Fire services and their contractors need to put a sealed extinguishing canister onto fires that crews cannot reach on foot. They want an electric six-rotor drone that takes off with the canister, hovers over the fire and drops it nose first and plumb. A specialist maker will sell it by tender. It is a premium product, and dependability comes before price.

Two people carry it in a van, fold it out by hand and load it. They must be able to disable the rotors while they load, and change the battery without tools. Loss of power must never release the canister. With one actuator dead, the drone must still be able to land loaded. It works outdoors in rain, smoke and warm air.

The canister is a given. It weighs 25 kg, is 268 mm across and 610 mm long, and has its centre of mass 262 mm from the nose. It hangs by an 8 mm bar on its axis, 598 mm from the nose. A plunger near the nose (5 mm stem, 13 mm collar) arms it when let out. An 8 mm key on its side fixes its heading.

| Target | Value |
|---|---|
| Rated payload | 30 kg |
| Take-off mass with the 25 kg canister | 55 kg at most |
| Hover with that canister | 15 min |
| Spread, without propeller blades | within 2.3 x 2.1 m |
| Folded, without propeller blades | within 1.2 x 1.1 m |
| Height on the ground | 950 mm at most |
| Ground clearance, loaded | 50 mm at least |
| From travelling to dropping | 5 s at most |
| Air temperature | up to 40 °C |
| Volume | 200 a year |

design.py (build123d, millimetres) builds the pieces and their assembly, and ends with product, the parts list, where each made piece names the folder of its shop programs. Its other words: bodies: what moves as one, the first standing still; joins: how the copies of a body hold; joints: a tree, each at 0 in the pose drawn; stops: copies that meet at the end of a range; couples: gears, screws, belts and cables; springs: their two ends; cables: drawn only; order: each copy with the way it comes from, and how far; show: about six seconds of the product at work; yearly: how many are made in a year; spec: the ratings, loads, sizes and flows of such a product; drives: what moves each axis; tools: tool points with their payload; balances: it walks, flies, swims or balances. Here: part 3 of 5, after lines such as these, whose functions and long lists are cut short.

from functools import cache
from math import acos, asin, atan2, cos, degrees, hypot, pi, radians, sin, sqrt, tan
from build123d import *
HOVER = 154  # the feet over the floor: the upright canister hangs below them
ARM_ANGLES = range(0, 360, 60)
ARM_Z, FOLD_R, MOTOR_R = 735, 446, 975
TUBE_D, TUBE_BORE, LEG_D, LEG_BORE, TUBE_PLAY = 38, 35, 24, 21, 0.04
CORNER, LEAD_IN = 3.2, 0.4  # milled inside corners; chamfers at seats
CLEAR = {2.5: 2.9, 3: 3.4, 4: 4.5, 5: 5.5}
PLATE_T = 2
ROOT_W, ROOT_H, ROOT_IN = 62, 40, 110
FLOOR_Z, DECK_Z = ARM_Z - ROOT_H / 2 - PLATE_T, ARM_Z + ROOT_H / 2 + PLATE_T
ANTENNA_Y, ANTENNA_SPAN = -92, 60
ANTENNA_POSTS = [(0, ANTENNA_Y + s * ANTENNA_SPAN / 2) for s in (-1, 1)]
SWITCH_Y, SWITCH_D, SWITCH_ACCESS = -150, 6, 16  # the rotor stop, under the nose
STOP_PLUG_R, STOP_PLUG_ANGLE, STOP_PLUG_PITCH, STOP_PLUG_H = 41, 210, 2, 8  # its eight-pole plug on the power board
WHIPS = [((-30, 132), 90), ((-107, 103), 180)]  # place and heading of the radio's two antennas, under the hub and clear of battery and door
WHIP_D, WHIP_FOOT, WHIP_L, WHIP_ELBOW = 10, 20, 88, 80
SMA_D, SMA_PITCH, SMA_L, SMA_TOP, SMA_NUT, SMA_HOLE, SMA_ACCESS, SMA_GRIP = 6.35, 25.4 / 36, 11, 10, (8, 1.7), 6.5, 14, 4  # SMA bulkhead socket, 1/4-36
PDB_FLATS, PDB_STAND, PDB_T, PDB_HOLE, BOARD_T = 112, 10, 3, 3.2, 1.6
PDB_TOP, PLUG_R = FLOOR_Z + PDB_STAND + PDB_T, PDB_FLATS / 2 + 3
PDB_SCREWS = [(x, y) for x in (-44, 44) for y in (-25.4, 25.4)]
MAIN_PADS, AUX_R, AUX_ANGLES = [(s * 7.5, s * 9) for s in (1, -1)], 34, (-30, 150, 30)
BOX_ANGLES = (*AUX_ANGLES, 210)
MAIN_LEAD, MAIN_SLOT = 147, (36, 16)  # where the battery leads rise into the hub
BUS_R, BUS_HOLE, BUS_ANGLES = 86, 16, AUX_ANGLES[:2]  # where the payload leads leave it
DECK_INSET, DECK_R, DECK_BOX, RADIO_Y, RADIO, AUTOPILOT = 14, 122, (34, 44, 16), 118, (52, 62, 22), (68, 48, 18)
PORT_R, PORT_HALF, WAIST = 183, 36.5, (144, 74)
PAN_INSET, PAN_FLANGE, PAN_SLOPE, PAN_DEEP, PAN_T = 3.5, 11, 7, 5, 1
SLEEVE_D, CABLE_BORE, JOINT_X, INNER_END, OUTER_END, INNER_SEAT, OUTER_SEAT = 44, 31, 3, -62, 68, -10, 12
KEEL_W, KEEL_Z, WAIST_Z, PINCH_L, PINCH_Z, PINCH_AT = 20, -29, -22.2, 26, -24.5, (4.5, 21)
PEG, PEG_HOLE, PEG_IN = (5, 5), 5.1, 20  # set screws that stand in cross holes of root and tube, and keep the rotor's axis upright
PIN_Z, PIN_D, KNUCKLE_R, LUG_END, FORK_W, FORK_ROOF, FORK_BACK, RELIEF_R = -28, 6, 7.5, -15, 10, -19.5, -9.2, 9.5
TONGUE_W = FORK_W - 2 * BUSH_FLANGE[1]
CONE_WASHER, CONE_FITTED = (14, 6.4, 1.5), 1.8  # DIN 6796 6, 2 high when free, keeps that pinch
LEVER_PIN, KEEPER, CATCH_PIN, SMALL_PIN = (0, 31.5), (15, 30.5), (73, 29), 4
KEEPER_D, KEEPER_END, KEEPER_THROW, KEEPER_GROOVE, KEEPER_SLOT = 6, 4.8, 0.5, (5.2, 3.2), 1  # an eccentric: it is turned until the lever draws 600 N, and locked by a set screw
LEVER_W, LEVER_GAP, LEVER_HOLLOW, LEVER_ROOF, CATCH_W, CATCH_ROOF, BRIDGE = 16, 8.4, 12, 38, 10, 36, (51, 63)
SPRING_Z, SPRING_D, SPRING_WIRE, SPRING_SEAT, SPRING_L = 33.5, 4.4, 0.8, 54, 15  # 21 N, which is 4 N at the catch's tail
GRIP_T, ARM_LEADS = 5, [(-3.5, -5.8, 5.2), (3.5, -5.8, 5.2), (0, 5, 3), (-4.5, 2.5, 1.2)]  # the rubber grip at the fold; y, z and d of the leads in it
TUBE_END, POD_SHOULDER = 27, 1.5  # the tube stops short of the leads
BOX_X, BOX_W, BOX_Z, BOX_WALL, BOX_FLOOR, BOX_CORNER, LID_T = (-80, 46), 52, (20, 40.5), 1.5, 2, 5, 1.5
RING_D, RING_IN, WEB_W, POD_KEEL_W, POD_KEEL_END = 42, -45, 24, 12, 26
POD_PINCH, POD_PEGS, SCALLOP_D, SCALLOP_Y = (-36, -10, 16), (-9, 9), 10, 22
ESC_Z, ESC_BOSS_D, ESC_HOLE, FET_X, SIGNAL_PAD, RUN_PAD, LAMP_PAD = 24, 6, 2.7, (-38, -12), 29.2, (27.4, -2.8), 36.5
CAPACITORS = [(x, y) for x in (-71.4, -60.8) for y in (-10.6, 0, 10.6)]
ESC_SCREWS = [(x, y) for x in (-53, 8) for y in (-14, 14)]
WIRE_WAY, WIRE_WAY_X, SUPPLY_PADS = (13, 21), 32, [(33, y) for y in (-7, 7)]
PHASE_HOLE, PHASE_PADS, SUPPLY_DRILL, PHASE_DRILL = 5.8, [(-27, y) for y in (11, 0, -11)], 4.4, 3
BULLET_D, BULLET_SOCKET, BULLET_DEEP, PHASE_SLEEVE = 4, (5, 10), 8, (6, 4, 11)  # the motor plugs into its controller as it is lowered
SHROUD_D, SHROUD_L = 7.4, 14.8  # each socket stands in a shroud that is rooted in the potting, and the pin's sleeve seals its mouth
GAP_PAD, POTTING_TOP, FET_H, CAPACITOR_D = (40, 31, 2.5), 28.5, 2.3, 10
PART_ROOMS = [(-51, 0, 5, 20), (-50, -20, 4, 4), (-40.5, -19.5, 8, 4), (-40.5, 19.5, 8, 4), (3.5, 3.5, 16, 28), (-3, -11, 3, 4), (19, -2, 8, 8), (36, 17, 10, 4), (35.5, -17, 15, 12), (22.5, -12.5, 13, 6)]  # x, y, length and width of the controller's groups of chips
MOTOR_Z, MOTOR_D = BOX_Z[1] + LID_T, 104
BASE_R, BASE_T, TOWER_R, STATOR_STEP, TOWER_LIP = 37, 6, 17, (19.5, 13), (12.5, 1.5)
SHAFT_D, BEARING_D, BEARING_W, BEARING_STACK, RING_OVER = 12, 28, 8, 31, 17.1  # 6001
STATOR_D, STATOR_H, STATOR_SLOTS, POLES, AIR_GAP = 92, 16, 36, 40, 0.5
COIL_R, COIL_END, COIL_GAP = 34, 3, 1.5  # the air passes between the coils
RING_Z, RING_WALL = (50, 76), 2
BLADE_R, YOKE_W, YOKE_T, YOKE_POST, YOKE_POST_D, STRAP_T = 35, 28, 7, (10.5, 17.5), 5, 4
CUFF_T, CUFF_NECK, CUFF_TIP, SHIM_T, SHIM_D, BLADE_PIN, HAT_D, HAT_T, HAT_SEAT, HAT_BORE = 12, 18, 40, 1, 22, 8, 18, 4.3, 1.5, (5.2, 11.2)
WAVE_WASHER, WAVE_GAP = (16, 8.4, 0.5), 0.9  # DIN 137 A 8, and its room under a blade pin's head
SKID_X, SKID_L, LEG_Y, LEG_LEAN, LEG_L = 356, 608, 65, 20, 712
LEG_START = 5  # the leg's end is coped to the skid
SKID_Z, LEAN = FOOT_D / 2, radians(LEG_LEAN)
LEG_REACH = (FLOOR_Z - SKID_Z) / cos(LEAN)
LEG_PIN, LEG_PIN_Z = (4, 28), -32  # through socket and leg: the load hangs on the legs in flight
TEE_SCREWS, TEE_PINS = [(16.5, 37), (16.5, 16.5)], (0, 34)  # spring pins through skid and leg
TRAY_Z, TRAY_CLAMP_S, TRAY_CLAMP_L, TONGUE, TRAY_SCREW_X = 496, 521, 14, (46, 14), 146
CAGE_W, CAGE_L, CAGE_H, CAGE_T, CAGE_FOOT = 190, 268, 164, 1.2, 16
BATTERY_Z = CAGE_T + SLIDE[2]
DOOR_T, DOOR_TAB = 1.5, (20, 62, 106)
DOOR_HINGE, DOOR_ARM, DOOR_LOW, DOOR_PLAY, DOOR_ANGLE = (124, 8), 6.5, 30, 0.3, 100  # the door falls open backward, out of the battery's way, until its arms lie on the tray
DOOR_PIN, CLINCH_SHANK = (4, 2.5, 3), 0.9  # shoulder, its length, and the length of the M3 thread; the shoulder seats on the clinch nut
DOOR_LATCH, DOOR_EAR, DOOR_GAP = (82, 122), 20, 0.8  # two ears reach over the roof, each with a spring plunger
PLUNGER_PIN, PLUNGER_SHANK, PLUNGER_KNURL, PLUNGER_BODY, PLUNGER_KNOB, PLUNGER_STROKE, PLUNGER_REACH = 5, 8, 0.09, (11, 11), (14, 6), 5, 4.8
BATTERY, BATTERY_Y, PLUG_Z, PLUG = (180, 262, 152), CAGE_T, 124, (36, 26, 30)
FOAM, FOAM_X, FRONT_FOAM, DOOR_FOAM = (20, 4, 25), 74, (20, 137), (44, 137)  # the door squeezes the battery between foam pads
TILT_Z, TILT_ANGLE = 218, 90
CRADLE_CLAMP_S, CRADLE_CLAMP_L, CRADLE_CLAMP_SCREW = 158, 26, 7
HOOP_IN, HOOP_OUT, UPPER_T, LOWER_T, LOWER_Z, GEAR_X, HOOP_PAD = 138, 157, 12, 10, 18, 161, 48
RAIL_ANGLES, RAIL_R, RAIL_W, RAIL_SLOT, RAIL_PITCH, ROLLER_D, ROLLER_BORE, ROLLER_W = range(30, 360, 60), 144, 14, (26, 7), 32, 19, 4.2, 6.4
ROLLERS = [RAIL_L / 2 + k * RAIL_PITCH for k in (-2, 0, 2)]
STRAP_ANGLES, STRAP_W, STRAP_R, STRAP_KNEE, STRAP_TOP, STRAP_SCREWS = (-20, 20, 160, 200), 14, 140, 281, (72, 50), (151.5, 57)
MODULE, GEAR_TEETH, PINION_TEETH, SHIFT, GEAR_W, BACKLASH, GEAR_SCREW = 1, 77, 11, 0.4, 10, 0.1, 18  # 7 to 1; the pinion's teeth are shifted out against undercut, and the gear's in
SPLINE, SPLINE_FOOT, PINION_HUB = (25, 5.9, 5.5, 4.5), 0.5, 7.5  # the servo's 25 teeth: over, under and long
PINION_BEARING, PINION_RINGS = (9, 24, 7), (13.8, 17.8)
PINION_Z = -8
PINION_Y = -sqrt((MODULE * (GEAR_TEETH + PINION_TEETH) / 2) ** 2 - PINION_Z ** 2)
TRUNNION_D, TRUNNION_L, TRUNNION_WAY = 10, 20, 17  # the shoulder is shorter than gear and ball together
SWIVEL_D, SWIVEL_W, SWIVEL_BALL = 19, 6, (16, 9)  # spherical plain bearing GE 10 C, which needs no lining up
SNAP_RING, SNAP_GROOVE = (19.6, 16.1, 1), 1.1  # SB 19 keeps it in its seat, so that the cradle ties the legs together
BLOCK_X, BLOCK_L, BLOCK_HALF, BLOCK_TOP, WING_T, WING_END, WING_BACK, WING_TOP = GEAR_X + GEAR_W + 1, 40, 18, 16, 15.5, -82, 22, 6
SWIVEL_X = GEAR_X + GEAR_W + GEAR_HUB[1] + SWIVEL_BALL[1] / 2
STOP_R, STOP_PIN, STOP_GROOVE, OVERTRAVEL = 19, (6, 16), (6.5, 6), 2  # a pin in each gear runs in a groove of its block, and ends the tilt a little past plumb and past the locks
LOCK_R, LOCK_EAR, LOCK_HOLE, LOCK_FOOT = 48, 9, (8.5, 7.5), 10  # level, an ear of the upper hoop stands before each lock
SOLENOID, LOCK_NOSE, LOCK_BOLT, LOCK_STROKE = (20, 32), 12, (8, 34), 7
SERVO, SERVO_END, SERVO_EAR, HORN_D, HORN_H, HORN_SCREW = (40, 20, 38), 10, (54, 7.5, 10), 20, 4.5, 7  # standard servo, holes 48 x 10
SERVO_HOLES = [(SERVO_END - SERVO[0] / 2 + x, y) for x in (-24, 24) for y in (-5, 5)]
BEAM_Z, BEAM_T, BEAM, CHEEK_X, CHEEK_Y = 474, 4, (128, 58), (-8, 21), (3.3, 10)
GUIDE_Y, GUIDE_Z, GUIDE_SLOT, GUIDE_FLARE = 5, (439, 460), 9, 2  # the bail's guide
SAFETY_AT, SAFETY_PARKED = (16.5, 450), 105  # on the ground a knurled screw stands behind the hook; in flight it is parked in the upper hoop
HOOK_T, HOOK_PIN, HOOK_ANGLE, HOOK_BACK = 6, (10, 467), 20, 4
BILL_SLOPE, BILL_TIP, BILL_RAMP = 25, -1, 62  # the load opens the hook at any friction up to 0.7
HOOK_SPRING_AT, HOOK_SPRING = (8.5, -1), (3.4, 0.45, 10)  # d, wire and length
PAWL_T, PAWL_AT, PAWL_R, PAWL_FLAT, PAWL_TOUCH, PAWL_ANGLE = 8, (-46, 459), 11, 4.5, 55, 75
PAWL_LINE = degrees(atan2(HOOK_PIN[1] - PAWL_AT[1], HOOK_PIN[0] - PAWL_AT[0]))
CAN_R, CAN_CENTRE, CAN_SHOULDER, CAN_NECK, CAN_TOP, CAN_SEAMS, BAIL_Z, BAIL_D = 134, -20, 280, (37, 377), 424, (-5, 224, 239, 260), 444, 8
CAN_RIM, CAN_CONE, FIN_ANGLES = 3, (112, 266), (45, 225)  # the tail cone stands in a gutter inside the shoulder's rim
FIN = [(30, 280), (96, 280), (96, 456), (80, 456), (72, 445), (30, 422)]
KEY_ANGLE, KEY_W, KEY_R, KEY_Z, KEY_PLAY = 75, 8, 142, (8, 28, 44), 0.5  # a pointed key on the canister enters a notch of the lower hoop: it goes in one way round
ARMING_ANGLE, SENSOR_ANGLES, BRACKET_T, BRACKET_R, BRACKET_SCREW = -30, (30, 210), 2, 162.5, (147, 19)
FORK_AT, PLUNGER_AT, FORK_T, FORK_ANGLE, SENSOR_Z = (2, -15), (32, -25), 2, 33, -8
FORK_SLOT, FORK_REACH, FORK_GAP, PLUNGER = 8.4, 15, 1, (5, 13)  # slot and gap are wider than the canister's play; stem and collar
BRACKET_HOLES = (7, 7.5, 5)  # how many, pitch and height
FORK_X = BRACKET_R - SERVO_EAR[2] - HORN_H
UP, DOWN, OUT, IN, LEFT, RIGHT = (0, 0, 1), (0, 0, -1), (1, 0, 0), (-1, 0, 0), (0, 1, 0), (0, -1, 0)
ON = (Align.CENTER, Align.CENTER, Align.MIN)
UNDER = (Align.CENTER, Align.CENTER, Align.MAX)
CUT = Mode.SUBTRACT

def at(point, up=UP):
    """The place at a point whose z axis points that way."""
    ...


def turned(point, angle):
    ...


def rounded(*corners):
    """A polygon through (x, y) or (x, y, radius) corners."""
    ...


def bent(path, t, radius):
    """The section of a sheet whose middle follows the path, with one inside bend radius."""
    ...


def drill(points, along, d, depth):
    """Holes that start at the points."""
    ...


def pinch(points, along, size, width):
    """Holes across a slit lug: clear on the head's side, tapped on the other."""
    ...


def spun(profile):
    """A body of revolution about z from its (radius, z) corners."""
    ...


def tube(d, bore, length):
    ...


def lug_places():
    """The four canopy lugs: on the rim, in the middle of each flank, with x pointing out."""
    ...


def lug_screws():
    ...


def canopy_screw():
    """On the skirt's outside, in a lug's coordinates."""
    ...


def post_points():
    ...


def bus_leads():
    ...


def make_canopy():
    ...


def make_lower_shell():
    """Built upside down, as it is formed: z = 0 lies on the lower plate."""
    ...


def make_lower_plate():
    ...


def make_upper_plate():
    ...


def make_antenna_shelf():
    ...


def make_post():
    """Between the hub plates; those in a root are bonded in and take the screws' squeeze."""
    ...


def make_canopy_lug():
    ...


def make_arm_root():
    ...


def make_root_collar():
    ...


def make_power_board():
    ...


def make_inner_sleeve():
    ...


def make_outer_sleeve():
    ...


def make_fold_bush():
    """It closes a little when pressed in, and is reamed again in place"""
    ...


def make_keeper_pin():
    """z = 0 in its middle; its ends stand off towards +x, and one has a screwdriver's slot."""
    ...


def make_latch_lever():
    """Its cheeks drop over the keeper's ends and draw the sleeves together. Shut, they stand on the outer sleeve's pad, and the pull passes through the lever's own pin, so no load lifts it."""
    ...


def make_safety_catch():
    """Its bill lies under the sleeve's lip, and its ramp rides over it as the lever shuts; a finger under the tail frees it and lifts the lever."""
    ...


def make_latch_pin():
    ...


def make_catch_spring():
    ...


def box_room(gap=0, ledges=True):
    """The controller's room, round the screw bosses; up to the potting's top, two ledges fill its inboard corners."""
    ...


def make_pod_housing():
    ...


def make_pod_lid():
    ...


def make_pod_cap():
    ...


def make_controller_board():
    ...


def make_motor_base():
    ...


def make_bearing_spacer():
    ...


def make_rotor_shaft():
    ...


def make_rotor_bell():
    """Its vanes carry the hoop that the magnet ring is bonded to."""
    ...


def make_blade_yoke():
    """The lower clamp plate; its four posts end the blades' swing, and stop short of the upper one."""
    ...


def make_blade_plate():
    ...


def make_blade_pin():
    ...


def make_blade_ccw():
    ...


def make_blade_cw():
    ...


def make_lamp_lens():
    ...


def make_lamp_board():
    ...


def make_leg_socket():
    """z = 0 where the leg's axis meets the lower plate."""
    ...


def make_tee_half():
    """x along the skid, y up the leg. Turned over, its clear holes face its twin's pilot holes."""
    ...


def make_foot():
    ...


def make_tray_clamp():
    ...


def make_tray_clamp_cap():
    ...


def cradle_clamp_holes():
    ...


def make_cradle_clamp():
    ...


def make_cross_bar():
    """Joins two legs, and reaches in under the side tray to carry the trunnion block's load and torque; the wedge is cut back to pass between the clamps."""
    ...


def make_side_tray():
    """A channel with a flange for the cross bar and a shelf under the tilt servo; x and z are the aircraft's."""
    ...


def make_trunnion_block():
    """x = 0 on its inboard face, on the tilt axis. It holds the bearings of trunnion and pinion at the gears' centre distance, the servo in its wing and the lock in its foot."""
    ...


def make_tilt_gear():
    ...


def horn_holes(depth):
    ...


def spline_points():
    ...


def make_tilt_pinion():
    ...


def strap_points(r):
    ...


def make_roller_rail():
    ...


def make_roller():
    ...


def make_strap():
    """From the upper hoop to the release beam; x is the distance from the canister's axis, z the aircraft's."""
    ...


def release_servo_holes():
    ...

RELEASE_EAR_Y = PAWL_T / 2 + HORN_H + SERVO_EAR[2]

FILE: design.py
def make_release_beam():
    """z = 0 on its underside. Two posts hold the servo; the clevis carries the hook, and its slot keeps the bail over the bill."""
    pin, bail, (mouth, step), half = HOOK_PIN[1] - BEAM_Z, BAIL_Z - BEAM_Z, (z - BEAM_Z for z in GUIDE_Z), GUIDE_SLOT / 2
    with BuildPart() as p:
        with BuildSketch():
            RectangleRounded(*BEAM, 6)
        extrude(amount=BEAM_T)
        for inside, low in ((CHEEK_Y[0], step), (GUIDE_Y, mouth)):
            with Locations([(sum(CHEEK_X) / 2, s * (inside + CHEEK_Y[1]) / 2, 0) for s in (-1, 1)]):
                Box(CHEEK_X[1] - CHEEK_X[0], CHEEK_Y[1] - inside, -low, align=UNDER)
        with BuildSketch(Plane.XZ):
            side = [(half, bail), (half, mouth + GUIDE_FLARE), (half + GUIDE_FLARE, mouth)]
            add(rounded(*side, *[(-x, z) for x, z in side[::-1]]))
            with Locations((0, bail)):
                Circle(half)
        extrude(amount=CHEEK_Y[1], both=True, mode=CUT)
        with Locations([(x, RELEASE_EAR_Y + 4, 0) for x, _ in release_servo_holes()[::2]]):
            Box(6, 8, BEAM_Z - PAWL_AT[1] + SERVO[1] / 2, align=UNDER)
        drill([(HOOK_PIN[0], -CHEEK_Y[1], pin)], LEFT, 6, 2 * CHEEK_Y[1])
        pinch([(SAFETY_AT[0], -CHEEK_Y[1], SAFETY_AT[1] - BEAM_Z)], LEFT, 4, 2 * CHEEK_Y[1])
        drill([(HOOK_PIN[0] + HOOK_SPRING_AT[0], 0, 0)], UP, HOOK_SPRING[0] + 0.6, pin + HOOK_SPRING_AT[1] + HOOK_SPRING[2])
        drill([(x, RELEASE_EAR_Y, z) for x, z in release_servo_holes()], LEFT, 3, 8)
        drill([(x, y, 0) for x, y in strap_points(STRAP_SCREWS[1])], UP, 4, BEAM_T)
    return p.part


def make_release_hook():
    """x, y as the aircraft's x, z, from the hook's pin. The bill slopes down to its tip, so the load pushes it aside once the pawl lets the tail by.
    A spring on its heel shuts it again, and the ramp under its bill lets the next bail push in."""
    seat_x, seat = HOOK_SPRING_AT
    touch = Vector(0, BAIL_Z) - Vector(*HOOK_PIN) + Vector(*turned((0, -BAIL_D / 2), BILL_SLOPE))
    bill = lambda x: (x, touch.Y + (x - touch.X) * tan(radians(BILL_SLOPE)))
    tip, throat = bill(BILL_TIP - HOOK_PIN[0]), bill(GUIDE_SLOT / 2 + 1 - HOOK_PIN[0])
    low = tip[1] - (throat[0] - tip[0]) * tan(radians(BILL_RAMP))
    tail = [tuple(Vector(*PAWL_AT) - Vector(*HOOK_PIN) + Vector(*turned((PAWL_R, y), PAWL_LINE + PAWL_TOUCH)))[:2] for y in (0.6, -4)]
    heel, top = turned((15, BEAM_Z - HOOK_PIN[1]), -HOOK_ANGLE), BEAM_Z - HOOK_PIN[1] - 0.5
    with BuildPart() as p:
        with BuildSketch():
            add(rounded((*tip, 0.5), (throat[0], low, 2), (HOOK_BACK, low, 5), (HOOK_BACK, -12, CORNER), (heel[0], seat - 2), heel, (seat_x + 3.3, heel[1]), (seat_x + 3.3, seat, 1.6), (seat_x - 3.3, seat, 1.6),
                        (seat_x - 3.3, top, 5), (tail[0][0] + 22, top), (tail[0][0] + 0.5, top - 1.5, 1), *tail, (-10, -5, 6), (throat[0], -14, 8), (*throat, CORNER)))
            Circle(3.05, mode=CUT)
        extrude(amount=HOOK_T)
    return p.part


def make_hook_spring():
    d, wire, length = HOOK_SPRING
    return tube(d, d - 2 * wire, length)


def make_release_pawl():
    """Its round rim blocks the hook's tail, so the load passes through the servo's axis; its flat lets the tail by."""
    with BuildPart() as p:
        with BuildSketch():
            Circle(PAWL_R)
            split(bisect_by=Plane.XZ.offset(PAWL_FLAT), keep=Keep.BOTTOM)
        extrude(amount=PAWL_T)
        horn_holes(PAWL_T)
    return p.part


def bracket(outline):
    """Hangs under the lower hoop: x is the distance from the canister's axis, z the aircraft's; outline gives its face."""
    t = BRACKET_T
    with BuildPart() as p:
        with BuildSketch(Plane.XZ):
            add(bent([(HOOP_IN + 1, LOWER_Z - t / 2), (BRACKET_R + t / 2, LOWER_Z - t / 2), (BRACKET_R + t / 2, LOWER_Z - 6)], t, t))
        extrude(amount=BRACKET_SCREW[1] + 7, both=True)
        extrude(Plane.YZ.offset(BRACKET_R) * outline, amount=t)
        drill([(BRACKET_SCREW[0], s * BRACKET_SCREW[1], LOWER_Z) for s in (-1, 1)], DOWN, CLEAR[4], t)
        with BuildSketch(Plane.XY.offset(LOWER_Z)):
            with Locations((RAIL_R - 5, 0)):
                SlotCenterToCenter(10, 10)  # clears the rail's screw
        extrude(amount=-t, mode=CUT)
    return p.part


def arming_servo_holes():
    return [(FORK_AT[0] + x, FORK_AT[1] + z) for x, z in SERVO_HOLES]


def make_servo_bracket():
    half, top, low = BRACKET_SCREW[1] + 7, LOWER_Z - 6, FORK_AT[1] - 14
    with BuildSketch() as face:
        add(rounded((-half, top), (-half, top - 3), (-37, top - 14, 3), (-37, low, 3), (21, low, 3), (21, top - 14), (half, top - 9), (half, top)))
        with Locations((FORK_AT[0] + SERVO_END - SERVO[0] / 2, FORK_AT[1])):
            RectangleRounded(SERVO[0] + 0.6, SERVO[1] + 0.6, 1, mode=CUT)
        with Locations(arming_servo_holes()):
            Circle(CLEAR[3] / 2, mode=CUT)
        count, pitch, high = BRACKET_HOLES
        with Locations((-2, high)), GridLocations(pitch, 0, count, 1):
            Circle(CLEAR[3] / 2, mode=CUT)
    return bracket(face.sketch)


def make_sensor_bracket():
    half, top = BRACKET_SCREW[1] + 7, LOWER_Z - 6
    with BuildSketch() as face:
        add(rounded((-half, top), (-half, top - 5), (-16, SENSOR_Z - 13, 4), (16, SENSOR_Z - 13, 4), (half, top - 5), (half, top)))
        with Locations((0, SENSOR_Z)):
            Circle(6.2, mode=CUT)
            with GridLocations(26, 0, 2, 1):
                Circle(CLEAR[3] / 2, mode=CUT)
    return bracket(face.sketch)


def make_arming_fork():
    """Straddles the canister's arming plunger and holds its collar in; swung up, it lets the plunger out."""
    x, y = PLUNGER_AT[0] - FORK_AT[0], PLUNGER_AT[1] - FORK_AT[1]
    reach, start, half = hypot(x, y), degrees(atan2(y, x)), FORK_SLOT / 2
    prong = lambda out, past: turned((reach + out, 0), start - FORK_REACH - past)
    with BuildPart() as p:
        with BuildSketch():
            add(rounded((-11, -7, 5), (14, -7, 2), prong(-half - 6, 0), prong(half + 5, 0), (*prong(half + 5, -FORK_REACH), 10), (x + 3, 0, 3), (x + 6, 10, 5), (13, 10, 4), (10, 7, 3), (-11, 7, 5)))
            with BuildLine(mode=Mode.PRIVATE) as way:
                CenterArc((0, 0), reach, start, -2 * FORK_REACH)
            SlotArc(way.line.edge(), FORK_SLOT, mode=CUT)
            add(rounded(prong(-half, -5), prong(-half - 2, 2), prong(half + 2, 2), prong(half, -5)), mode=CUT)  # the flared mouth
            add(rounded((x - 9, 6.5, 1.5), (x + 2.5, 6.5, 1.5), (x - 2, -4, 1.5)), mode=CUT)
        extrude(amount=FORK_T)
        horn_holes(FORK_T)
    return p.part


# ---------------------------------------------------------------- Bought parts

def hex_socket(z, across, depth):
    with BuildSketch(Plane.XY.offset(z)) as s:
        RegularPolygon(across / 2, 6, major_radius=False)
    extrude(s.sketch, amount=-depth, mode=CUT)


@cache
def screw(kind, d, length):
    """ISO 4762 cap, ISO 7380 button, ISO 10642 sunk or a pan-head tapping screw."""
    r = d / 2
    head, high = {"cap": ({2: 1.9, 2.5: 2.25, 3: 2.75, 4: 3.5, 5: 4.25}.get(d), d), "button": (0.95 * d, 0.55 * d), "sunk": (1.12 * d, 0), "pan": (2.1, 1.8)}[kind]
    crown = {"cap": [(r, 0), (head, 0), (head, high, 0.1 * d)], "button": [(r, 0), (head, 0), (head, 0.15 * high), (0.7 * head, 0.75 * high), (0.42 * head, high)], "sunk": [(r, r - head), (head, 0)], "pan": [(r, 0), (head, 0), (head, high, 0.9)]}[kind]
    with BuildPart() as p:
        add(spun([(0, -length), (r, -length), *crown, (0, high)]))
        hex_socket(high, 0.8 * d if kind == "cap" else 0.6 * d, 0.4 * d)
    return p.part


@cache
def lock_nut(d):
    across, body, high = {3: (5.5, 2.4, 4), 4: (7, 3.2, 5), 5: (8, 4.7, 6.2)}[d]
    with BuildPart() as p:
        with BuildSketch():
            RegularPolygon(across / 2, 6, major_radius=False)
        extrude(amount=body)
        Cylinder(0.45 * across, high, align=ON)
        Cylinder(d / 2, high, align=ON, mode=CUT)
    return p.part


def shoulder_screw(d, length, size, thread, head, high):
    """ISO 7379."""
    with BuildPart() as p:
        add(spun([(0, -length - thread), (size / 2, -length - thread), (size / 2, -length), (d / 2 - 0.02, -length), (d / 2 - 0.02, 0), (head / 2, 0), (head / 2, high, 0.6), (0, high)]))
        hex_socket(high, d / 2, high * 0.6)
    return p.part


def e_clip():
    with BuildPart() as p:
        add(tube(7, 3.2, 0.6))
        with Locations((3, 0, 0)):
            Box(6, 2.7, 2, mode=CUT)
    return p.part


def clinch_nut():
    return spun([(1.5, -CLINCH_SHANK), (2.1, -CLINCH_SHANK), (2.1, 0), (3.15, 0), (3.15, 1.5), (1.5, 1.5)])


def cone_washer():
    """As fitted."""
    (d, bore, thick), rise = CONE_WASHER, CONE_FITTED - CONE_WASHER[2]
    return spun([(bore / 2, rise), (d / 2 - 1, 0), (d / 2, 0), (d / 2, thick), (bore / 2 + 1, CONE_FITTED), (bore / 2, CONE_FITTED)])


def snap_ring():
    with BuildPart() as p:
        add(tube(*SNAP_RING))
        Box(SNAP_RING[0], 4, 3 * SNAP_RING[2], align=(Align.MIN, Align.CENTER, Align.CENTER), mode=CUT)
    return p.part


def plunger_body():
    """z = 0 on the door's ear. Its knurled shank is pressed into a reamed hole; the undercut that the sheet flows into is left out"""
    (d, high), shank, bore = PLUNGER_BODY, (PLUNGER_SHANK + PLUNGER_KNURL) / 2, PLUNGER_PIN / 2 + 0.05
    return spun([(bore, -DOOR_T), (shank - 0.2, -DOOR_T), (shank, 0.2 - DOOR_T), (shank, 0), (d / 2, 0), (d / 2, high), (bore, high)])


def plunger_pin():
    """Shot, as its spring leaves it."""
    r, tip, low, (d, high) = PLUNGER_PIN / 2, -DOOR_T - PLUNGER_REACH, PLUNGER_BODY[1], PLUNGER_KNOB
    return spun([(0, tip), (r - 0.8, tip), (r, tip + 0.8), (r, low), (d / 2, low), (d / 2, low + high, 1), (0, low + high)])


def sma_socket():
    """z = 0 on the panel's inner face; the thread points down, and the coaxial lead is crimped in above."""
    with BuildPart() as p:
        add(spun([(0, -SMA_L), (SMA_D / 2, -SMA_L), (SMA_D / 2, 0), (2, 0), (2, SMA_TOP), (0, SMA_TOP)]))
        with BuildSketch():
            RegularPolygon(SMA_NUT[0] / 2, 6, major_radius=False)
        extrude(amount=2)
    return p.part


def whip():
    """z = 0 at its plug's mouth; the elbow is set towards +x."""
    r = WHIP_D / 2
    with BuildPart() as p:
        Cylinder(r, WHIP_FOOT, align=UNDER)
        with Locations((0, 0, -WHIP_FOOT)):
            Sphere(r + 0.2)
            with Locations(Rot(0, 180 - WHIP_ELBOW, 0)):
                add(spun([(0, 0), (r - 0.4, 0), (r - 1.2, WHIP_L, 2), (0, WHIP_L)]))
        drill([(0, 0, 0)], DOWN, SMA_D, SMA_GRIP)
    return p.part


def stator():
    """Wound, on its spoked hub; z = 0 on the base's step."""
    with BuildPart() as p:
        with BuildSketch():
            Circle(STATOR_D / 2)
            with PolarLocations(25.5, 6):
                Circle(5.5, mode=CUT)
        extrude(amount=STATOR_H)
        with Locations((0, 0, -COIL_END), (0, 0, STATOR_H)):
            add(tube(STATOR_D - 5, 2 * COIL_R, COIL_END))
        with Locations((PHASE_PADS[0][0] - 3, 0, 0)):
            Box(11, 28, COIL_END, align=UNDER)  # the phase joints
        with BuildSketch(Plane.XY.offset(-COIL_END)):
            with PolarLocations(STATOR_D / 2, STATOR_SLOTS):
                Rectangle(STATOR_D - 2 * COIL_R - 5, COIL_GAP)
        extrude(amount=STATOR_H + 2 * COIL_END, mode=CUT)
        drill([(0, 0, 0)], UP, 2 * TOWER_R, STATOR_H)
    return p.part

def magnet_ring():
    """z = 0 at its lower edge."""
    r, high = MOTOR_D / 2, RING_Z[1] - RING_Z[0]
    with BuildPart() as p:
        add(spun([(r - RING_WALL, 0), (r - 0.6, 0), (r, 0.6), (r, high - 0.6), (r - 0.6, high), (r - RING_WALL, high)]))
        with BuildSketch(Plane.XY.offset(MOTOR_Z + STATOR_STEP[1] - RING_Z[0])):
            Circle(r - 1)
            Circle(STATOR_D / 2 + AIR_GAP, mode=CUT)
            with PolarLocations(STATOR_D / 2 + 1, POLES):
                Rectangle(4, 1.2, mode=CUT)
        extrude(amount=STATOR_H)
    return p.part


def carbon_tube(d, bore, length):
    r = (d - TUBE_PLAY) / 2
    return spun([(bore / 2, 0), (r - LEAD_IN, 0), (r, LEAD_IN), (r, length - LEAD_IN), (r - LEAD_IN, length), (bore / 2, length)])


def set_screw(d, length):
    """ISO 4026."""
    with BuildPart() as p:
        add(spun([(0, -length), (d / 2 - 0.6, -length), (d / 2, 0.6 - length), (d / 2, 0), (0, 0)]))
        hex_socket(0, d / 2, 0.38 * d)
    return p.part


def drilled_arm_tube():
    """z = 0 at the fold's end."""
    start = FOLD_R + OUTER_SEAT
    with BuildPart() as p:
        add(carbon_tube(TUBE_D, TUBE_BORE, MOTOR_R + TUBE_END - start))
        drill([(0, 0, r - start) for r in (FOLD_R + OUTER_END - PEG_IN, *(MOTOR_R + x for x in POD_PEGS))], IN, PEG_HOLE, TUBE_D)
    return p.part


def drilled_leg():
    """z = 0 on the skid's axis."""
    with BuildPart() as p:
        with Locations((0, 0, LEG_START)):
            add(carbon_tube(LEG_D, LEG_BORE, LEG_L))
        drill([(0, -LEG_D, 0)], LEFT, LEG_D - TUBE_PLAY, 2 * LEG_D)
        drill([(LEG_D, 0, z) for z in (TEE_PINS[1], LEG_REACH + LEG_PIN_Z)], IN, LEG_PIN[0], 2 * LEG_D)
    return p.part


def drilled_skid():
    with BuildPart() as p:
        add(carbon_tube(LEG_D, LEG_BORE, SKID_L))
        drill([(LEG_D, 0, SKID_L / 2 + y) for y in (-LEG_Y, LEG_Y)], IN, LEG_PIN[0], 2 * LEG_D)
    return p.part


def servo_case():
    """z = 0 on top of the case, on the output's axis."""
    with BuildPart() as p:
        with BuildSketch():
            with Locations((SERVO_END - SERVO[0] / 2, 0)):
                RectangleRounded(*SERVO[:2], 2)
        extrude(amount=-SERVO[2])
        chamfer(p.edges().group_by(Axis.Z)[0], 1)
        with Locations((SERVO_END - SERVO[0] / 2, 0, -SERVO_EAR[1])):
            Box(SERVO_EAR[0], SERVO[1] - 2, SERVO_EAR[2] - SERVO_EAR[1], align=UNDER)
        drill([(x, y, 0) for x, y in SERVO_HOLES], DOWN, CLEAR[3], SERVO_EAR[2])
        drill([(0, 0, 0)], DOWN, 6, 8)
        drill([(SERVO_END - SERVO[0] / 2 + x, y, -SERVO[2]) for x in (-16.5, 16.5) for y in (-6.5, 6.5)], UP, 3.5, 1)  # the case's sunk screws
    return p.part


def servo_horn():
    with BuildPart() as p:
        add(spun([(0, -8), (2.95, -8), (2.95, 0.5), (HORN_D / 2, 0.5), (HORN_D / 2, HORN_H), (0, HORN_H)]))
        drill([(s * HORN_SCREW, 0, 0) for s in (-1, 1)], UP, 3, HORN_H)
    return p.part


def servo_output():
    """The splined shaft of a servo that takes no horn; it ends a little short, so that the screw clamps the pinion."""
    with BuildPart() as p:
        add(spun([(0, -8), (2.95, -8), (2.95, 0.1), (4, 0.1), (4, SPLINE_FOOT), (0, SPLINE_FOOT)]))
        extrude(Plane.XY.offset(SPLINE_FOOT) * rounded(*spline_points()), amount=SPLINE[3] - 0.3)
        drill([(0, 0, SPLINE_FOOT + SPLINE[3])], DOWN, 3, 8)
    return p.part


def swivel_ball():
    """The inner ring of a spherical plain bearing, about its centre."""
    with BuildPart() as p:
        Sphere(SWIVEL_BALL[0] / 2)
        Cylinder(SWIVEL_D, SWIVEL_BALL[1], mode=Mode.INTERSECT)
        Cylinder(TRUNNION_D / 2, SWIVEL_BALL[1], mode=CUT)
    return p.part


def swivel_ring():
    with BuildPart() as p:
        Cylinder(SWIVEL_D / 2, SWIVEL_W)
        Sphere(SWIVEL_BALL[0] / 2 + 0.03, mode=CUT)
    return p.part


LOCK_REACH = BLOCK_X + WING_T - GEAR_X - 1  # the solenoid's nose


def solenoid():
    """z = 0 on the block's foot; its threaded nose guides the bolt."""
    (d, length), nose = SOLENOID, LOCK_NOSE / 2
    with BuildPart() as p:
        add(spun([(0, -LOCK_REACH), (nose, -LOCK_REACH), (nose, 0), (d / 2, 0), (d / 2, length, 1), (0, length)]))
        with Locations([(s * d / 2, 0, 0) for s in (-1, 1)]):
            Box(3, d, 7, align=ON, mode=CUT)  # spanner flats
        drill([(0, 0, -LOCK_REACH)], UP, LOCK_BOLT[0] + 0.06, LOCK_BOLT[1] + 0.1)
    return p.part


def lock_bolt():
    """Shot, as its spring leaves it."""
    r, tip = LOCK_BOLT[0] / 2, -LOCK_REACH - LOCK_STROKE
    return spun([(0, tip), (r - 1, tip), (r, tip + 1), (r, tip + LOCK_BOLT[1]), (0, tip + LOCK_BOLT[1])])


def knurled_screw():
    """DIN 464 M4 x 20."""
    return spun([(0, -20), (2, -20), (2, 0), (4, 0), (4, 6), (8, 6), (8, 9.5, 0.4), (0, 9.5)])


def toggle_switch():
    """z = 0 on the panel's inner face; the lever must be pulled out before it can be thrown."""
    with BuildPart() as p:
        Box(13, 12, 15, align=UNDER)
        add(spun([(0, 0), (SWITCH_D / 2, 0), (SWITCH_D / 2, 8), (1.5, 8), (1.5, 10), (2.4, 10), (2.4, 18, 1.5), (0, 18)]))
    return p.part


def bullet_socket():
    """z = 0 on the board."""
    r, high = BULLET_SOCKET[0] / 2, BULLET_SOCKET[1]
    return spun([(0, -BOARD_T), (PHASE_DRILL / 2 - 0.1, -BOARD_T), (PHASE_DRILL / 2 - 0.1, 0), (r, 0), (r, high), (BULLET_D / 2, high), (BULLET_D / 2, high - BULLET_DEEP - 1), (0, high - BULLET_DEEP - 1)])


def bullet_shroud():
    """z = 0 on the board; its mouth grips the pin's sleeve."""
    bore, mouth = BULLET_SOCKET[0] / 2, PHASE_HOLE / 2
    return spun([(bore, 0), (SHROUD_D / 2, 0), (SHROUD_D / 2, SHROUD_L), (mouth + LEAD_IN, SHROUD_L), (mouth, SHROUD_L - LEAD_IN), (mouth, BULLET_SOCKET[1]), (bore, BULLET_SOCKET[1])])


def bullet_pin():
    """z = 0 under its sleeve; the solder cup is tight in it."""
    r, tip = BULLET_D / 2, ESC_Z + BOARD_T + BULLET_SOCKET[1] - BULLET_DEEP - (MOTOR_Z + BASE_T - PHASE_SLEEVE[2])
    return spun([(0, tip), (r - 0.7, tip), (r, tip + 0.7), (r, -1), (r + 0.6, -1), (r + 0.6, 0), (r + 0.1, 0), (r + 0.1, PHASE_SLEEVE[2]), (0, PHASE_SLEEVE[2])])


def potting():
    """Poured round the controller board and its parts, and into the wire way, which is taped shut while it sets; the parts' rooms are drawn as blocks"""
    floor = BOX_Z[0] + BOX_FLOOR
    with BuildPart() as p:
        extrude(Plane.XY.offset(floor) * box_room(), amount=POTTING_TOP - floor)
        with BuildSketch(Plane.XY.offset(BOX_Z[0])):
            with Locations((WIRE_WAY_X, 0)):
                RectangleRounded(*WIRE_WAY, CORNER)
        extrude(amount=BOX_FLOOR)
        extrude(Plane.XY.offset(ESC_Z) * box_room(0.7), amount=BOARD_T, mode=CUT)
        with Locations((sum(FET_X) / 2, 0, floor)):
            Box(*GAP_PAD[:2], ESC_Z - floor, align=ON, mode=CUT)
        drill([(x, y, floor) for x, y in ESC_SCREWS], UP, ESC_BOSS_D, ESC_Z - floor)
        for places, d in ((ESC_SCREWS, 4.5), (PHASE_PADS, SHROUD_D), (CAPACITORS, CAPACITOR_D)):
            drill([(x, y, ESC_Z) for x, y in places], UP, d, POTTING_TOP - ESC_Z)
        for x, y, length, wide in (*PART_ROOMS, *((x, 0, 14, 33) for x in FET_X)):
            with Locations((x, y, ESC_Z + BOARD_T)):
                Box(length, wide, FET_H + 0.2, align=ON, mode=CUT)
        for places, d in ((SUPPLY_PADS, ARM_LEADS[0][2]), ([(SIGNAL_PAD, 0)], ARM_LEADS[2][2]), ([RUN_PAD], ARM_LEADS[3][2]), ([(LAMP_PAD + s, 0) for s in (-1.8, 1.8)], 1.5)):
            drill([(x, y, BOX_Z[0]) for x, y in places], UP, d, ESC_Z - BOX_Z[0])
    return p.part


def case(length, wide, high, ports=0, fan=0):
    """An electronics box that stands on z = 0, with sockets in its -x end."""
    with BuildPart() as p:
        with BuildSketch():
            RectangleRounded(length, wide, 3)
        extrude(amount=high)
        chamfer(p.edges().group_by(Axis.Z)[-1], 1)
        if ports:
            with Locations((-length / 2, 0, high / 2)), GridLocations(0, (wide - 6) / ports, 1, ports):
                Box(2, 7, 5, mode=CUT)
        if fan:
            drill([(0, 0, high)], DOWN, fan, 6)
            with Locations((0, 0, high - 6)):
                Cylinder(fan / 6, 5, align=ON)
                with PolarLocations(fan / 4, 7):
                    Box(fan / 2 - 3, 1.2, 5, align=ON)
    return p.part


def battery():
    with BuildPart() as p:
        Box(*BATTERY, align=ON)
        fillet(p.edges(), 6)
        with Locations((0, BATTERY[1] / 2, PLUG_Z - BATTERY_Z)):
            Box(PLUG[0] - 8, 20, 14, mode=CUT)  # anti-spark socket
        with Locations((0, BATTERY[1] / 2, 60)):
            Box(100, 36, 28, mode=CUT)  # hand hold
    return p.part


def battery_plug():
    with BuildPart() as p:
        Box(*PLUG, align=(Align.CENTER, Align.MIN, Align.CENTER))
        fillet(p.edges(), 3)
        Box(PLUG[0] - 8, 10, 14, align=(Align.CENTER, Align.MAX, Align.CENTER))
    return p.part


def arm_socket():
    """XT60, lying; x = 0 at its mouth."""
    with BuildPart() as p:
        Box(17, 16, 8.4, align=(Align.MAX, Align.CENTER, Align.MIN))
        with Locations((0, 0, 4.2)):
            Box(14, 13.4, 6, mode=CUT)
    return p.part


def arm_plug():
    with BuildPart() as p:
        Box(14, 16, 8.4, align=(Align.MIN, Align.CENTER, Align.MIN))
        with Locations((0, 0, 4.2)):
            Box(14, 13.4, 6)
    return p.part


def rangefinder():
    """z points outward from the bracket; its two windows look along -y."""
    with BuildPart() as p:
        add(case(36, 28, 28))
        drill([(s * 8, -14, 14) for s in (-1, 1)], LEFT, 11, 1.5)
        drill([(s * 13, 0, 0) for s in (-1, 1)], UP, 3, 6)
    return p.part


def canister():
    """Sealed and certified, 25 kg, with a sunk filler plug, an arming plunger, a key and a lug between its fins."""
    seams = [c for z in CAN_SEAMS for c in ((CAN_R, z - 1.5), (CAN_R - 1.5, z), (CAN_R, z + 1.5))]
    with BuildPart() as p:
        with BuildSketch(Plane.XZ):
            with BuildLine():
                CenterArc((0, CAN_CENTRE), CAN_R, -90, 90)
                Polyline((CAN_R, CAN_CENTRE), *seams, (CAN_R, CAN_SHOULDER), (CAN_R - CAN_RIM, CAN_SHOULDER), (CAN_R - CAN_RIM, CAN_CONE[1]), CAN_CONE, (CAN_NECK[0] + 2, CAN_NECK[1]),
                         (CAN_NECK[0] + 2, CAN_NECK[1] + 11), (CAN_NECK[0], CAN_NECK[1] + 12), (CAN_NECK[0], CAN_TOP), (0, CAN_TOP), (0, CAN_CENTRE - CAN_R))
            make_face()
        revolve(axis=Axis.Z)
        for a in FIN_ANGLES:
            extrude(Plane.XZ.rotated((0, 0, a)) * rounded(*FIN), amount=1.5, both=True)
        for s in (-1, 1):
            extrude(Plane.XZ.offset(s * (CHEEK_Y[1] + 4)) * rounded((-9, CAN_TOP), (9, CAN_TOP), (7, BAIL_Z + 7, 6), (-7, BAIL_Z + 7, 6)), amount=1.5, both=True)
        with Locations((0, 0, BAIL_Z)):
            Cylinder(BAIL_D / 2, 2 * CHEEK_Y[1] + 8, rotation=(90, 0, 0))
        with Locations(Rot(0, 0, 12) * at((CAN_R - 3, 0, 75), OUT)):
            add(tube(18, 12, 5), mode=CUT)
        with BuildSketch(Plane.YZ.rotated((0, 0, KEY_ANGLE)).offset(KEY_R)):
            side = [(KEY_W / 2, KEY_Z[0]), (KEY_W / 2, KEY_Z[1]), (1, KEY_Z[2])]
            add(rounded(*side, *[(-y, z) for y, z in side[::-1]]))
        extrude(amount=CAN_R - 1 - KEY_R)
        with Locations(Rot(0, 0, ARMING_ANGLE) * at((FORK_X - FORK_T - FORK_GAP, *PLUNGER_AT), IN)):
            Cylinder(PLUNGER[1] / 2, 22, align=ON)
            Cylinder(PLUNGER[0] / 2, 12)
    return p.part


def bushing(outline, holes):
    """A grommet with its flange on z = 0, and a lip that snaps in behind the plate."""
    flange, lip = offset(outline, 1.5), Pos(0, 0, -PLATE_T) * offset(outline, 0.7)
    with BuildPart() as p:
        extrude(outline, amount=-PLATE_T)
        extrude(lip, amount=-1)
        extrude(flange, amount=1.5)
        extrude(holes, amount=PLATE_T + 1, both=True, mode=CUT)
    return p.part


def lead_grip():
    """Slit to each hole: with the arm folded, the leads are laid in from the side and it is pushed home."""
    with BuildPart() as p:
        Cylinder((CABLE_BORE + 0.7) / 2, GRIP_T, align=ON)  # squeezed into the bore
        for y, z, d in ARM_LEADS:
            drill([(y, z, 0)], UP, d, GRIP_T)
            with Locations(Pos(y, z) * Rot(0, 0, degrees(atan2(z, y)))):
                Box(CABLE_BORE, 0.3, GRIP_T, align=(Align.MIN, Align.CENTER, Align.MIN), mode=CUT)
    return p.part


# ---------------------------------------------------------------- Places

craft = Pos(0, 0, HOVER)
arms = [craft * Rot(0, 0, a) * Pos(0, 0, ARM_Z) for a in ARM_ANGLES]
folds = [arm * Pos(FOLD_R, 0, 0) for arm in arms]
pods = [arm * Pos(MOTOR_R, 0, 0) for arm in arms]
pivots = [pod * Rot(0, 0, a) * Pos(BLADE_R, 0, 0) for pod in pods for a in (90, -90)]
lamps = [pod * Plane((BOX_X[1], 0, 0), x_dir=LEFT, z_dir=OUT).location for pod in pods]
sides = [craft, craft * Rot(0, 0, 180)]
legs = [side * Pos(SKID_X, y, SKID_Z) * Rot(0, -LEG_LEAN, 0) for side in sides for y in (-LEG_Y, LEG_Y)]
sockets = [leg * Pos(0, 0, LEG_REACH) for leg in legs]
tees = [leg * Plane((0, 0, 0), x_dir=(0, s, 0), z_dir=(s, 0, 0)).location for leg in legs for s in (1, -1)]
lugs = [craft * lug for lug in lug_places()]
cage = craft * Pos(0, 0, TRAY_Z)
deck = craft * Pos(0, 0, DECK_Z)
deck_boxes = [deck * Rot(0, 0, a) * Pos(DECK_R, 0, 0) for a in BOX_ANGLES]
rails = [craft * Rot(0, 0, a) * Pos(RAIL_R, 0, LOWER_Z + LOWER_T) for a in RAIL_ANGLES]
axles = [rail * at((0, 0, z), LEFT) for rail in rails for z in ROLLERS]
straps = [craft * Rot(0, 0, a) for a in STRAP_ANGLES]
arming = craft * Rot(0, 0, ARMING_ANGLE)
sensors = [craft * Rot(0, 0, a) for a in SENSOR_ANGLES]
tilt_servos = [side * Plane((BLOCK_X + WING_T - SERVO_EAR[1], PINION_Y, TILT_Z + PINION_Z), x_dir=LEFT, z_dir=IN).location for side in sides]
gears = [side * Plane((GEAR_X, 0, TILT_Z), x_dir=RIGHT, z_dir=OUT).location for side in sides]
swivels = [side * at((SWIVEL_X, 0, TILT_Z), OUT) for side in sides]
pinion_bearings = [side * at((BLOCK_X, PINION_Y, TILT_Z + PINION_Z), OUT) for side in sides]
locks = [side * at((BLOCK_X + WING_T, 0, TILT_Z - LOCK_R), OUT) for side in sides]
antennas = [craft * Pos(x, y, FLOOR_Z + PLATE_T) * Rot(0, 0, heading) for (x, y), heading in WHIPS]
door_hinges = [cage * at((s * (CAGE_W / 2 - CAGE_T), *DOOR_HINGE), (-s, 0, 0)) for s in (1, -1)]
plungers = [cage * Pos(s * DOOR_LATCH[0], DOOR_LATCH[1], CAGE_H + DOOR_GAP + DOOR_T) for s in (1, -1)]
switch = craft * at((0, SWITCH_Y, FLOOR_Z + PLATE_T), DOWN)
stop_plug = craft * Rot(0, 0, STOP_PLUG_ANGLE) * Pos(STOP_PLUG_R, 0, PDB_TOP + STOP_PLUG_H)
release_servo = craft * Plane((PAWL_AT[0], PAWL_T / 2 + HORN_H, PAWL_AT[1]), x_dir=IN, z_dir=RIGHT).location
hook_spring = craft * Pos(HOOK_PIN[0] + HOOK_SPRING_AT[0], 0, HOOK_PIN[1] + HOOK_SPRING_AT[1])
arming_servo = arming * Plane((FORK_X + HORN_H, *FORK_AT), x_dir=LEFT, z_dir=IN).location
MESH = degrees(atan2(PINION_Z, -PINION_Y))  # the pinion's bearing from the gear's first tooth
pinions = [servo * Rot(0, 0, MESH * (1 + GEAR_TEETH / PINION_TEETH) + 180 / PINION_TEETH) for servo in tilt_servos]
pawl = release_servo * Rot(0, 0, PAWL_LINE - 90 - PAWL_ANGLE)

if __name__ == "__main__":
    post, foot, tee_half, cradle_clamp, blade_pin, latch_pin = make_post(), make_foot(), make_tee_half(), make_cradle_clamp(), make_blade_pin(), make_latch_pin()
    root, collar, inner_sleeve, outer_sleeve, fold_bush = make_arm_root(), make_root_collar(), make_inner_sleeve(), make_outer_sleeve(), make_fold_bush()
    lever, catch, spring, housing, lid, cap = make_latch_lever(), make_safety_catch(), make_catch_spring(), make_pod_housing(), make_pod_lid(), make_pod_cap()
    controller, base, spacer, shaft, bell = make_controller_board(), make_motor_base(), make_bearing_spacer(), make_rotor_shaft(), make_rotor_bell()
    yoke, blade_plate, blade_ccw, blade_cw, lens, lamp_board = make_blade_yoke(), make_blade_plate(), make_blade_ccw(), make_blade_cw(), make_lamp_lens(), make_lamp_board()
    lug, socket, tray_clamp, tray_cap, cross_bar, side_tray = make_canopy_lug(), make_leg_socket(), make_tray_clamp(), make_tray_clamp_cap(), make_cross_bar(), make_side_tray()
    block, gear, pinion, stop_pin = make_trunnion_block(), make_tilt_gear(), make_tilt_pinion(), Cylinder(STOP_PIN[0] / 2, STOP_PIN[1], align=ON)
    rail, roller, strap, sensor_bracket = make_roller_rail(), make_roller(), make_strap(), make_sensor_bracket()
    arm_tube, leg_tube, skid_tube, peg = drilled_arm_tube(), drilled_leg(), drilled_skid(), set_screw(*PEG)
    outer_ring, inner_ring, end_washer, shim = tube(BEARING_D, 20.5, BEARING_W), tube(RING_OVER, SHAFT_D, BEARING_W), tube(15, 5.3, 1.2), tube(SHIM_D, BLADE_PIN + 0.2, SHIM_T)
    winding, magnets, servo, horn, power_socket, power_plug, deck_box = stator(), magnet_ring(), servo_case(), servo_horn(), arm_socket(), arm_plug(), case(*DECK_BOX, ports=3)
    fold_pin, trunnion, clip, clinch = shoulder_screw(PIN_D, KEEL_W, 5, 9.5, 10, 4.5), shoulder_screw(TRUNNION_D, TRUNNION_L, 8, 13, 16, 7), e_clip(), clinch_nut()
    keeper, standoff, gap_pad, sensor_nut = make_keeper_pin(), tube(4.2, 3, PDB_STAND), Box(*GAP_PAD, align=ON), extrude(RegularPolygon(8.5, 6, major_radius=False) - Circle(6), 4)  # the spring pins' slits give their grip, and are not drawn
    wave_washer, leg_pin, battery_pad = tube(*WAVE_WASHER), tube(LEG_PIN[0], 2.4, LEG_PIN[1]), Box(*FOAM, align=(Align.CENTER, Align.MIN, Align.CENTER))
    grip, grommet, phase_sleeve = lead_grip(), bushing(Circle(BUS_HOLE / 2), Circle(BUS_HOLE / 2 - 1.5)), tube(*PHASE_SLEEVE)
    phase_socket, phase_pin, compound, output, lock, bolt, ring, ball = bullet_socket(), bullet_pin(), potting(), servo_output(), solenoid(), lock_bolt(), swivel_ring(), swivel_ball()
    pinion_outer, pinion_inner, switch_nut = tube(PINION_BEARING[1], PINION_RINGS[1], PINION_BEARING[2]), tube(PINION_RINGS[0], *PINION_BEARING[::2]), extrude(RegularPolygon(5, 6, major_radius=False) - Circle(SWITCH_D / 2), 3)
    shroud, fold_washer, keeper_screw, retainer, door_pin = bullet_shroud(), cone_washer(), set_screw(3, 4), snap_ring(), shoulder_screw(*DOOR_PIN[:2], 3, DOOR_PIN[2], 7, 2)
    latch_body, latch_knob, antenna, sma, sma_nut = plunger_body(), plunger_pin(), whip(), sma_socket(), extrude(RegularPolygon(SMA_NUT[0] / 2, 6, major_radius=False) - Circle(SMA_D / 2), SMA_NUT[1])
    bearings = [pod * Pos(0, 0, MOTOR_Z + z) for pod in pods for z in (0, BEARING_STACK - BEARING_W)]
    phase_plugs = [pod * Pos(x, y, MOTOR_Z + BASE_T - PHASE_SLEEVE[2]) for pod in pods for x, y in PHASE_PADS]
    cradle_clamps = [leg * Pos(0, 0, CRADLE_CLAMP_S) for leg in legs]
    inner_ears = [(clamp, y, z) for clamp, s in zip(cradle_clamps, (1, -1, 1, -1)) for y, z in cradle_clamp_holes() if y * s > 0]
    outer_ears = [(clamp, -y, z) for clamp, y, z in inner_ears]
    assembly = Compound(children=[
        craft * Pos(0, 0, FLOOR_Z) * make_lower_plate(),  # Lower plate-1
        deck * Pos(0, 0, -PLATE_T) * make_upper_plate(),  # Upper plate-1
        craft * Pos(0, 0, ARM_Z) * make_canopy(),  # Canopy-1
        craft * Pos(0, 0, FLOOR_Z) * Rot(0, 180, 0) * make_lower_shell(),  # Lower shell-1
        *[craft * Pos(x, y, FLOOR_Z + PLATE_T) * post for x, y in post_points()],  # Post
        *[deck * Pos(x, y, 0) * post for x, y in ANTENNA_POSTS],  # Post
        *[craft * at((x, y, FLOOR_Z), DOWN) * screw("button", 4, 10) for x, y in post_points()],  # Lower post screw
        *[deck * Pos(x, y, 0) * screw("cap", 4, 10) for x, y in post_points()],  # Upper post screw
        *[deck * at((x, y, z), up) * screw("button", 4, 10) for z, up in ((-PLATE_T, DOWN), (ROOT_H + PLATE_T, UP)) for x, y in ANTENNA_POSTS],  # Antenna screw
        deck * Pos(0, ANTENNA_Y, ROOT_H) * make_antenna_shelf(),  # Antenna shelf-1
        deck * Pos(0, ANTENNA_Y, ROOT_H + PLATE_T) * spun([(0, 0), (22, 0), (22, 12, 5), (0, 14)]),  # Satellite receiver-1
        deck * Rot(0, 0, 90) * case(*AUTOPILOT, ports=4),  # Flight controller-1
        deck * Pos(0, RADIO_Y, 0) * Rot(0, 0, 90) * case(*RADIO, ports=4, fan=36),  # Radio-1
        *[place * deck_box for place in deck_boxes[:2]],  # Servo regulator
        deck_boxes[2] * deck_box,  # Power module-1
        deck_boxes[3] * deck_box,  # Bus hub-1
        *[craft * Pos(x, y, FLOOR_Z + PLATE_T) * grommet for x, y in bus_leads()],  # Lower grommet
        *[deck * Rot(0, 0, a) * Pos(BUS_R, 0, 0) * grommet for a in AUX_ANGLES],  # Upper grommet
        craft * Pos(0, MAIN_LEAD, FLOOR_Z + PLATE_T) * bushing(SlotOverall(*MAIN_SLOT), Sketch([Pos(x, 0) * Circle(4.25) for x, _ in MAIN_PADS])),  # Battery lead grommet-1
        *[craft * Pos(x, y, FLOOR_Z) * standoff for x, y in PDB_SCREWS],  # Board standoff
        craft * Pos(0, 0, FLOOR_Z + PDB_STAND) * make_power_board(),  # Power board-1
        *[craft * Pos(x, y, PDB_TOP) * screw("button", 3, 8) for x, y in PDB_SCREWS],  # Power board screw
        *[arm * Pos(PLUG_R, 0, PDB_TOP - ARM_Z) * power_socket for arm in arms],  # Arm socket
        *[arm * Pos(PLUG_R, 0, PDB_TOP - ARM_Z) * power_plug for arm in arms],  # Arm plug
        switch * toggle_switch(),  # Rotor stop switch-1
        switch * Pos(0, 0, PLATE_T) * switch_nut,  # Switch nut-1
        *[place * sma for place in antennas],  # Antenna socket
        *[place * Pos(0, 0, -PLATE_T - SMA_NUT[1]) * sma_nut for place in antennas],  # Antenna nut
        *[place * Pos(0, 0, SMA_GRIP - SMA_L) * antenna for place in antennas],  # Antenna
        *[place * lug for place in lugs],  # Canopy lug
        *[craft * at((x, y, FLOOR_Z - PAN_T), DOWN) * screw("button", 3, 10) for x, y in lug_screws()],  # Lug screw
        *[place * canopy_screw() * screw("button", 3, 10) for place in lugs],  # Canopy screw
        *[arm * root for arm in arms],  # Arm root
        *[arm * Plane.YZ.offset(PORT_R).location * collar for arm in arms],  # Root collar
        *[fold * inner_sleeve for fold in folds],  # Inner sleeve
        *[fold * Plane.YZ.offset(INNER_SEAT).location * grip for fold in folds],  # Lead grip
        *[fold * outer_sleeve for fold in folds],  # Outer sleeve
        *[fold * at((INNER_END + x, -KEEL_W / 2, PINCH_Z), RIGHT) * screw("button", 4, 20) for fold in folds for x in PINCH_AT],  # Root pinch screw
        *[fold * at((OUTER_END - x, -KEEL_W / 2, PINCH_Z), RIGHT) * screw("button", 4, 20) for fold in folds for x in PINCH_AT],  # Tube pinch screw
        *[fold * at((INNER_END + PEG_IN, -SLEEVE_D / 2, 0), RIGHT) * peg for fold in folds],  # Root peg
        *[fold * at((OUTER_END - PEG_IN, -SLEEVE_D / 2, 0), RIGHT) * peg for fold in folds],  # Tube peg

        *[fold * at((0, s * TONGUE_W / 2, PIN_Z), (0, -s, 0)) * fold_bush for fold in folds for s in (-1, 1)],  # Fold bush
        *[fold * at((0, -KEEL_W / 2, PIN_Z), RIGHT) * fold_washer for fold in folds],  # Fold spring washer
        *[fold * at((0, -KEEL_W / 2 - CONE_FITTED, PIN_Z), RIGHT) * fold_pin for fold in folds],  # Fold pin
        *[fold * at((0, KEEL_W / 2, PIN_Z), LEFT) * lock_nut(5) for fold in folds],  # Fold nut
        *[fold * Plane((KEEPER[0], 0, KEEPER[1]), x_dir=UP, z_dir=RIGHT).location * keeper for fold in folds],  # Keeper pin
        *[fold * at((KEEPER[0] + KEEPER_GROOVE[0] / 2 + 4, 0, KEEPER[1]), OUT) * keeper_screw for fold in folds],  # Keeper set screw
        *[fold * lever for fold in folds],  # Latch lever
        *[fold * catch for fold in folds],  # Safety catch
        *[fold * at((SPRING_SEAT, 0, SPRING_Z), OUT) * spring for fold in folds],  # Catch spring
        *[fold * at((x, -LEVER_W / 2, z), LEFT) * latch_pin for fold in folds for x, z in (LEVER_PIN, CATCH_PIN)],  # Latch pin
        *[fold * Plane((x, LEVER_W / 2 + 0.12, z), x_dir=DOWN, z_dir=LEFT).location * clip for fold in folds for x, z in (LEVER_PIN, CATCH_PIN)],  # Latch clip
        *[fold * Plane.YZ.offset(OUTER_SEAT).location * arm_tube for fold in folds],  # Arm tube
        *[pod * housing for pod in pods],  # Pod housing
        *[pod * at((x, -POD_KEEL_W / 2, PINCH_Z), RIGHT) * screw("button", 4, 12) for pod in pods for x in POD_PINCH],  # Pod pinch screw
        *[pod * at((x, -RING_D / 2, 0), RIGHT) * peg for pod in pods for x in POD_PEGS],  # Pod peg
        *[pod * Pos(sum(FET_X) / 2, 0, BOX_Z[0] + BOX_FLOOR) * gap_pad for pod in pods],  # Gap pad
        *[pod * Pos(0, 0, ESC_Z) * controller for pod in pods],  # Controller board
        *[pod * Pos(x, y, ESC_Z + BOARD_T) * screw("cap", 2.5, 6) for pod in pods for x, y in ESC_SCREWS],  # Controller screw
        *[pod * Pos(x, y, ESC_Z + BOARD_T) * phase_socket for pod in pods for x, y in PHASE_PADS],  # Phase socket
        *[pod * Pos(x, y, ESC_Z + BOARD_T) * shroud for pod in pods for x, y in PHASE_PADS],  # Phase shroud
        *[pod * compound for pod in pods],  # Potting
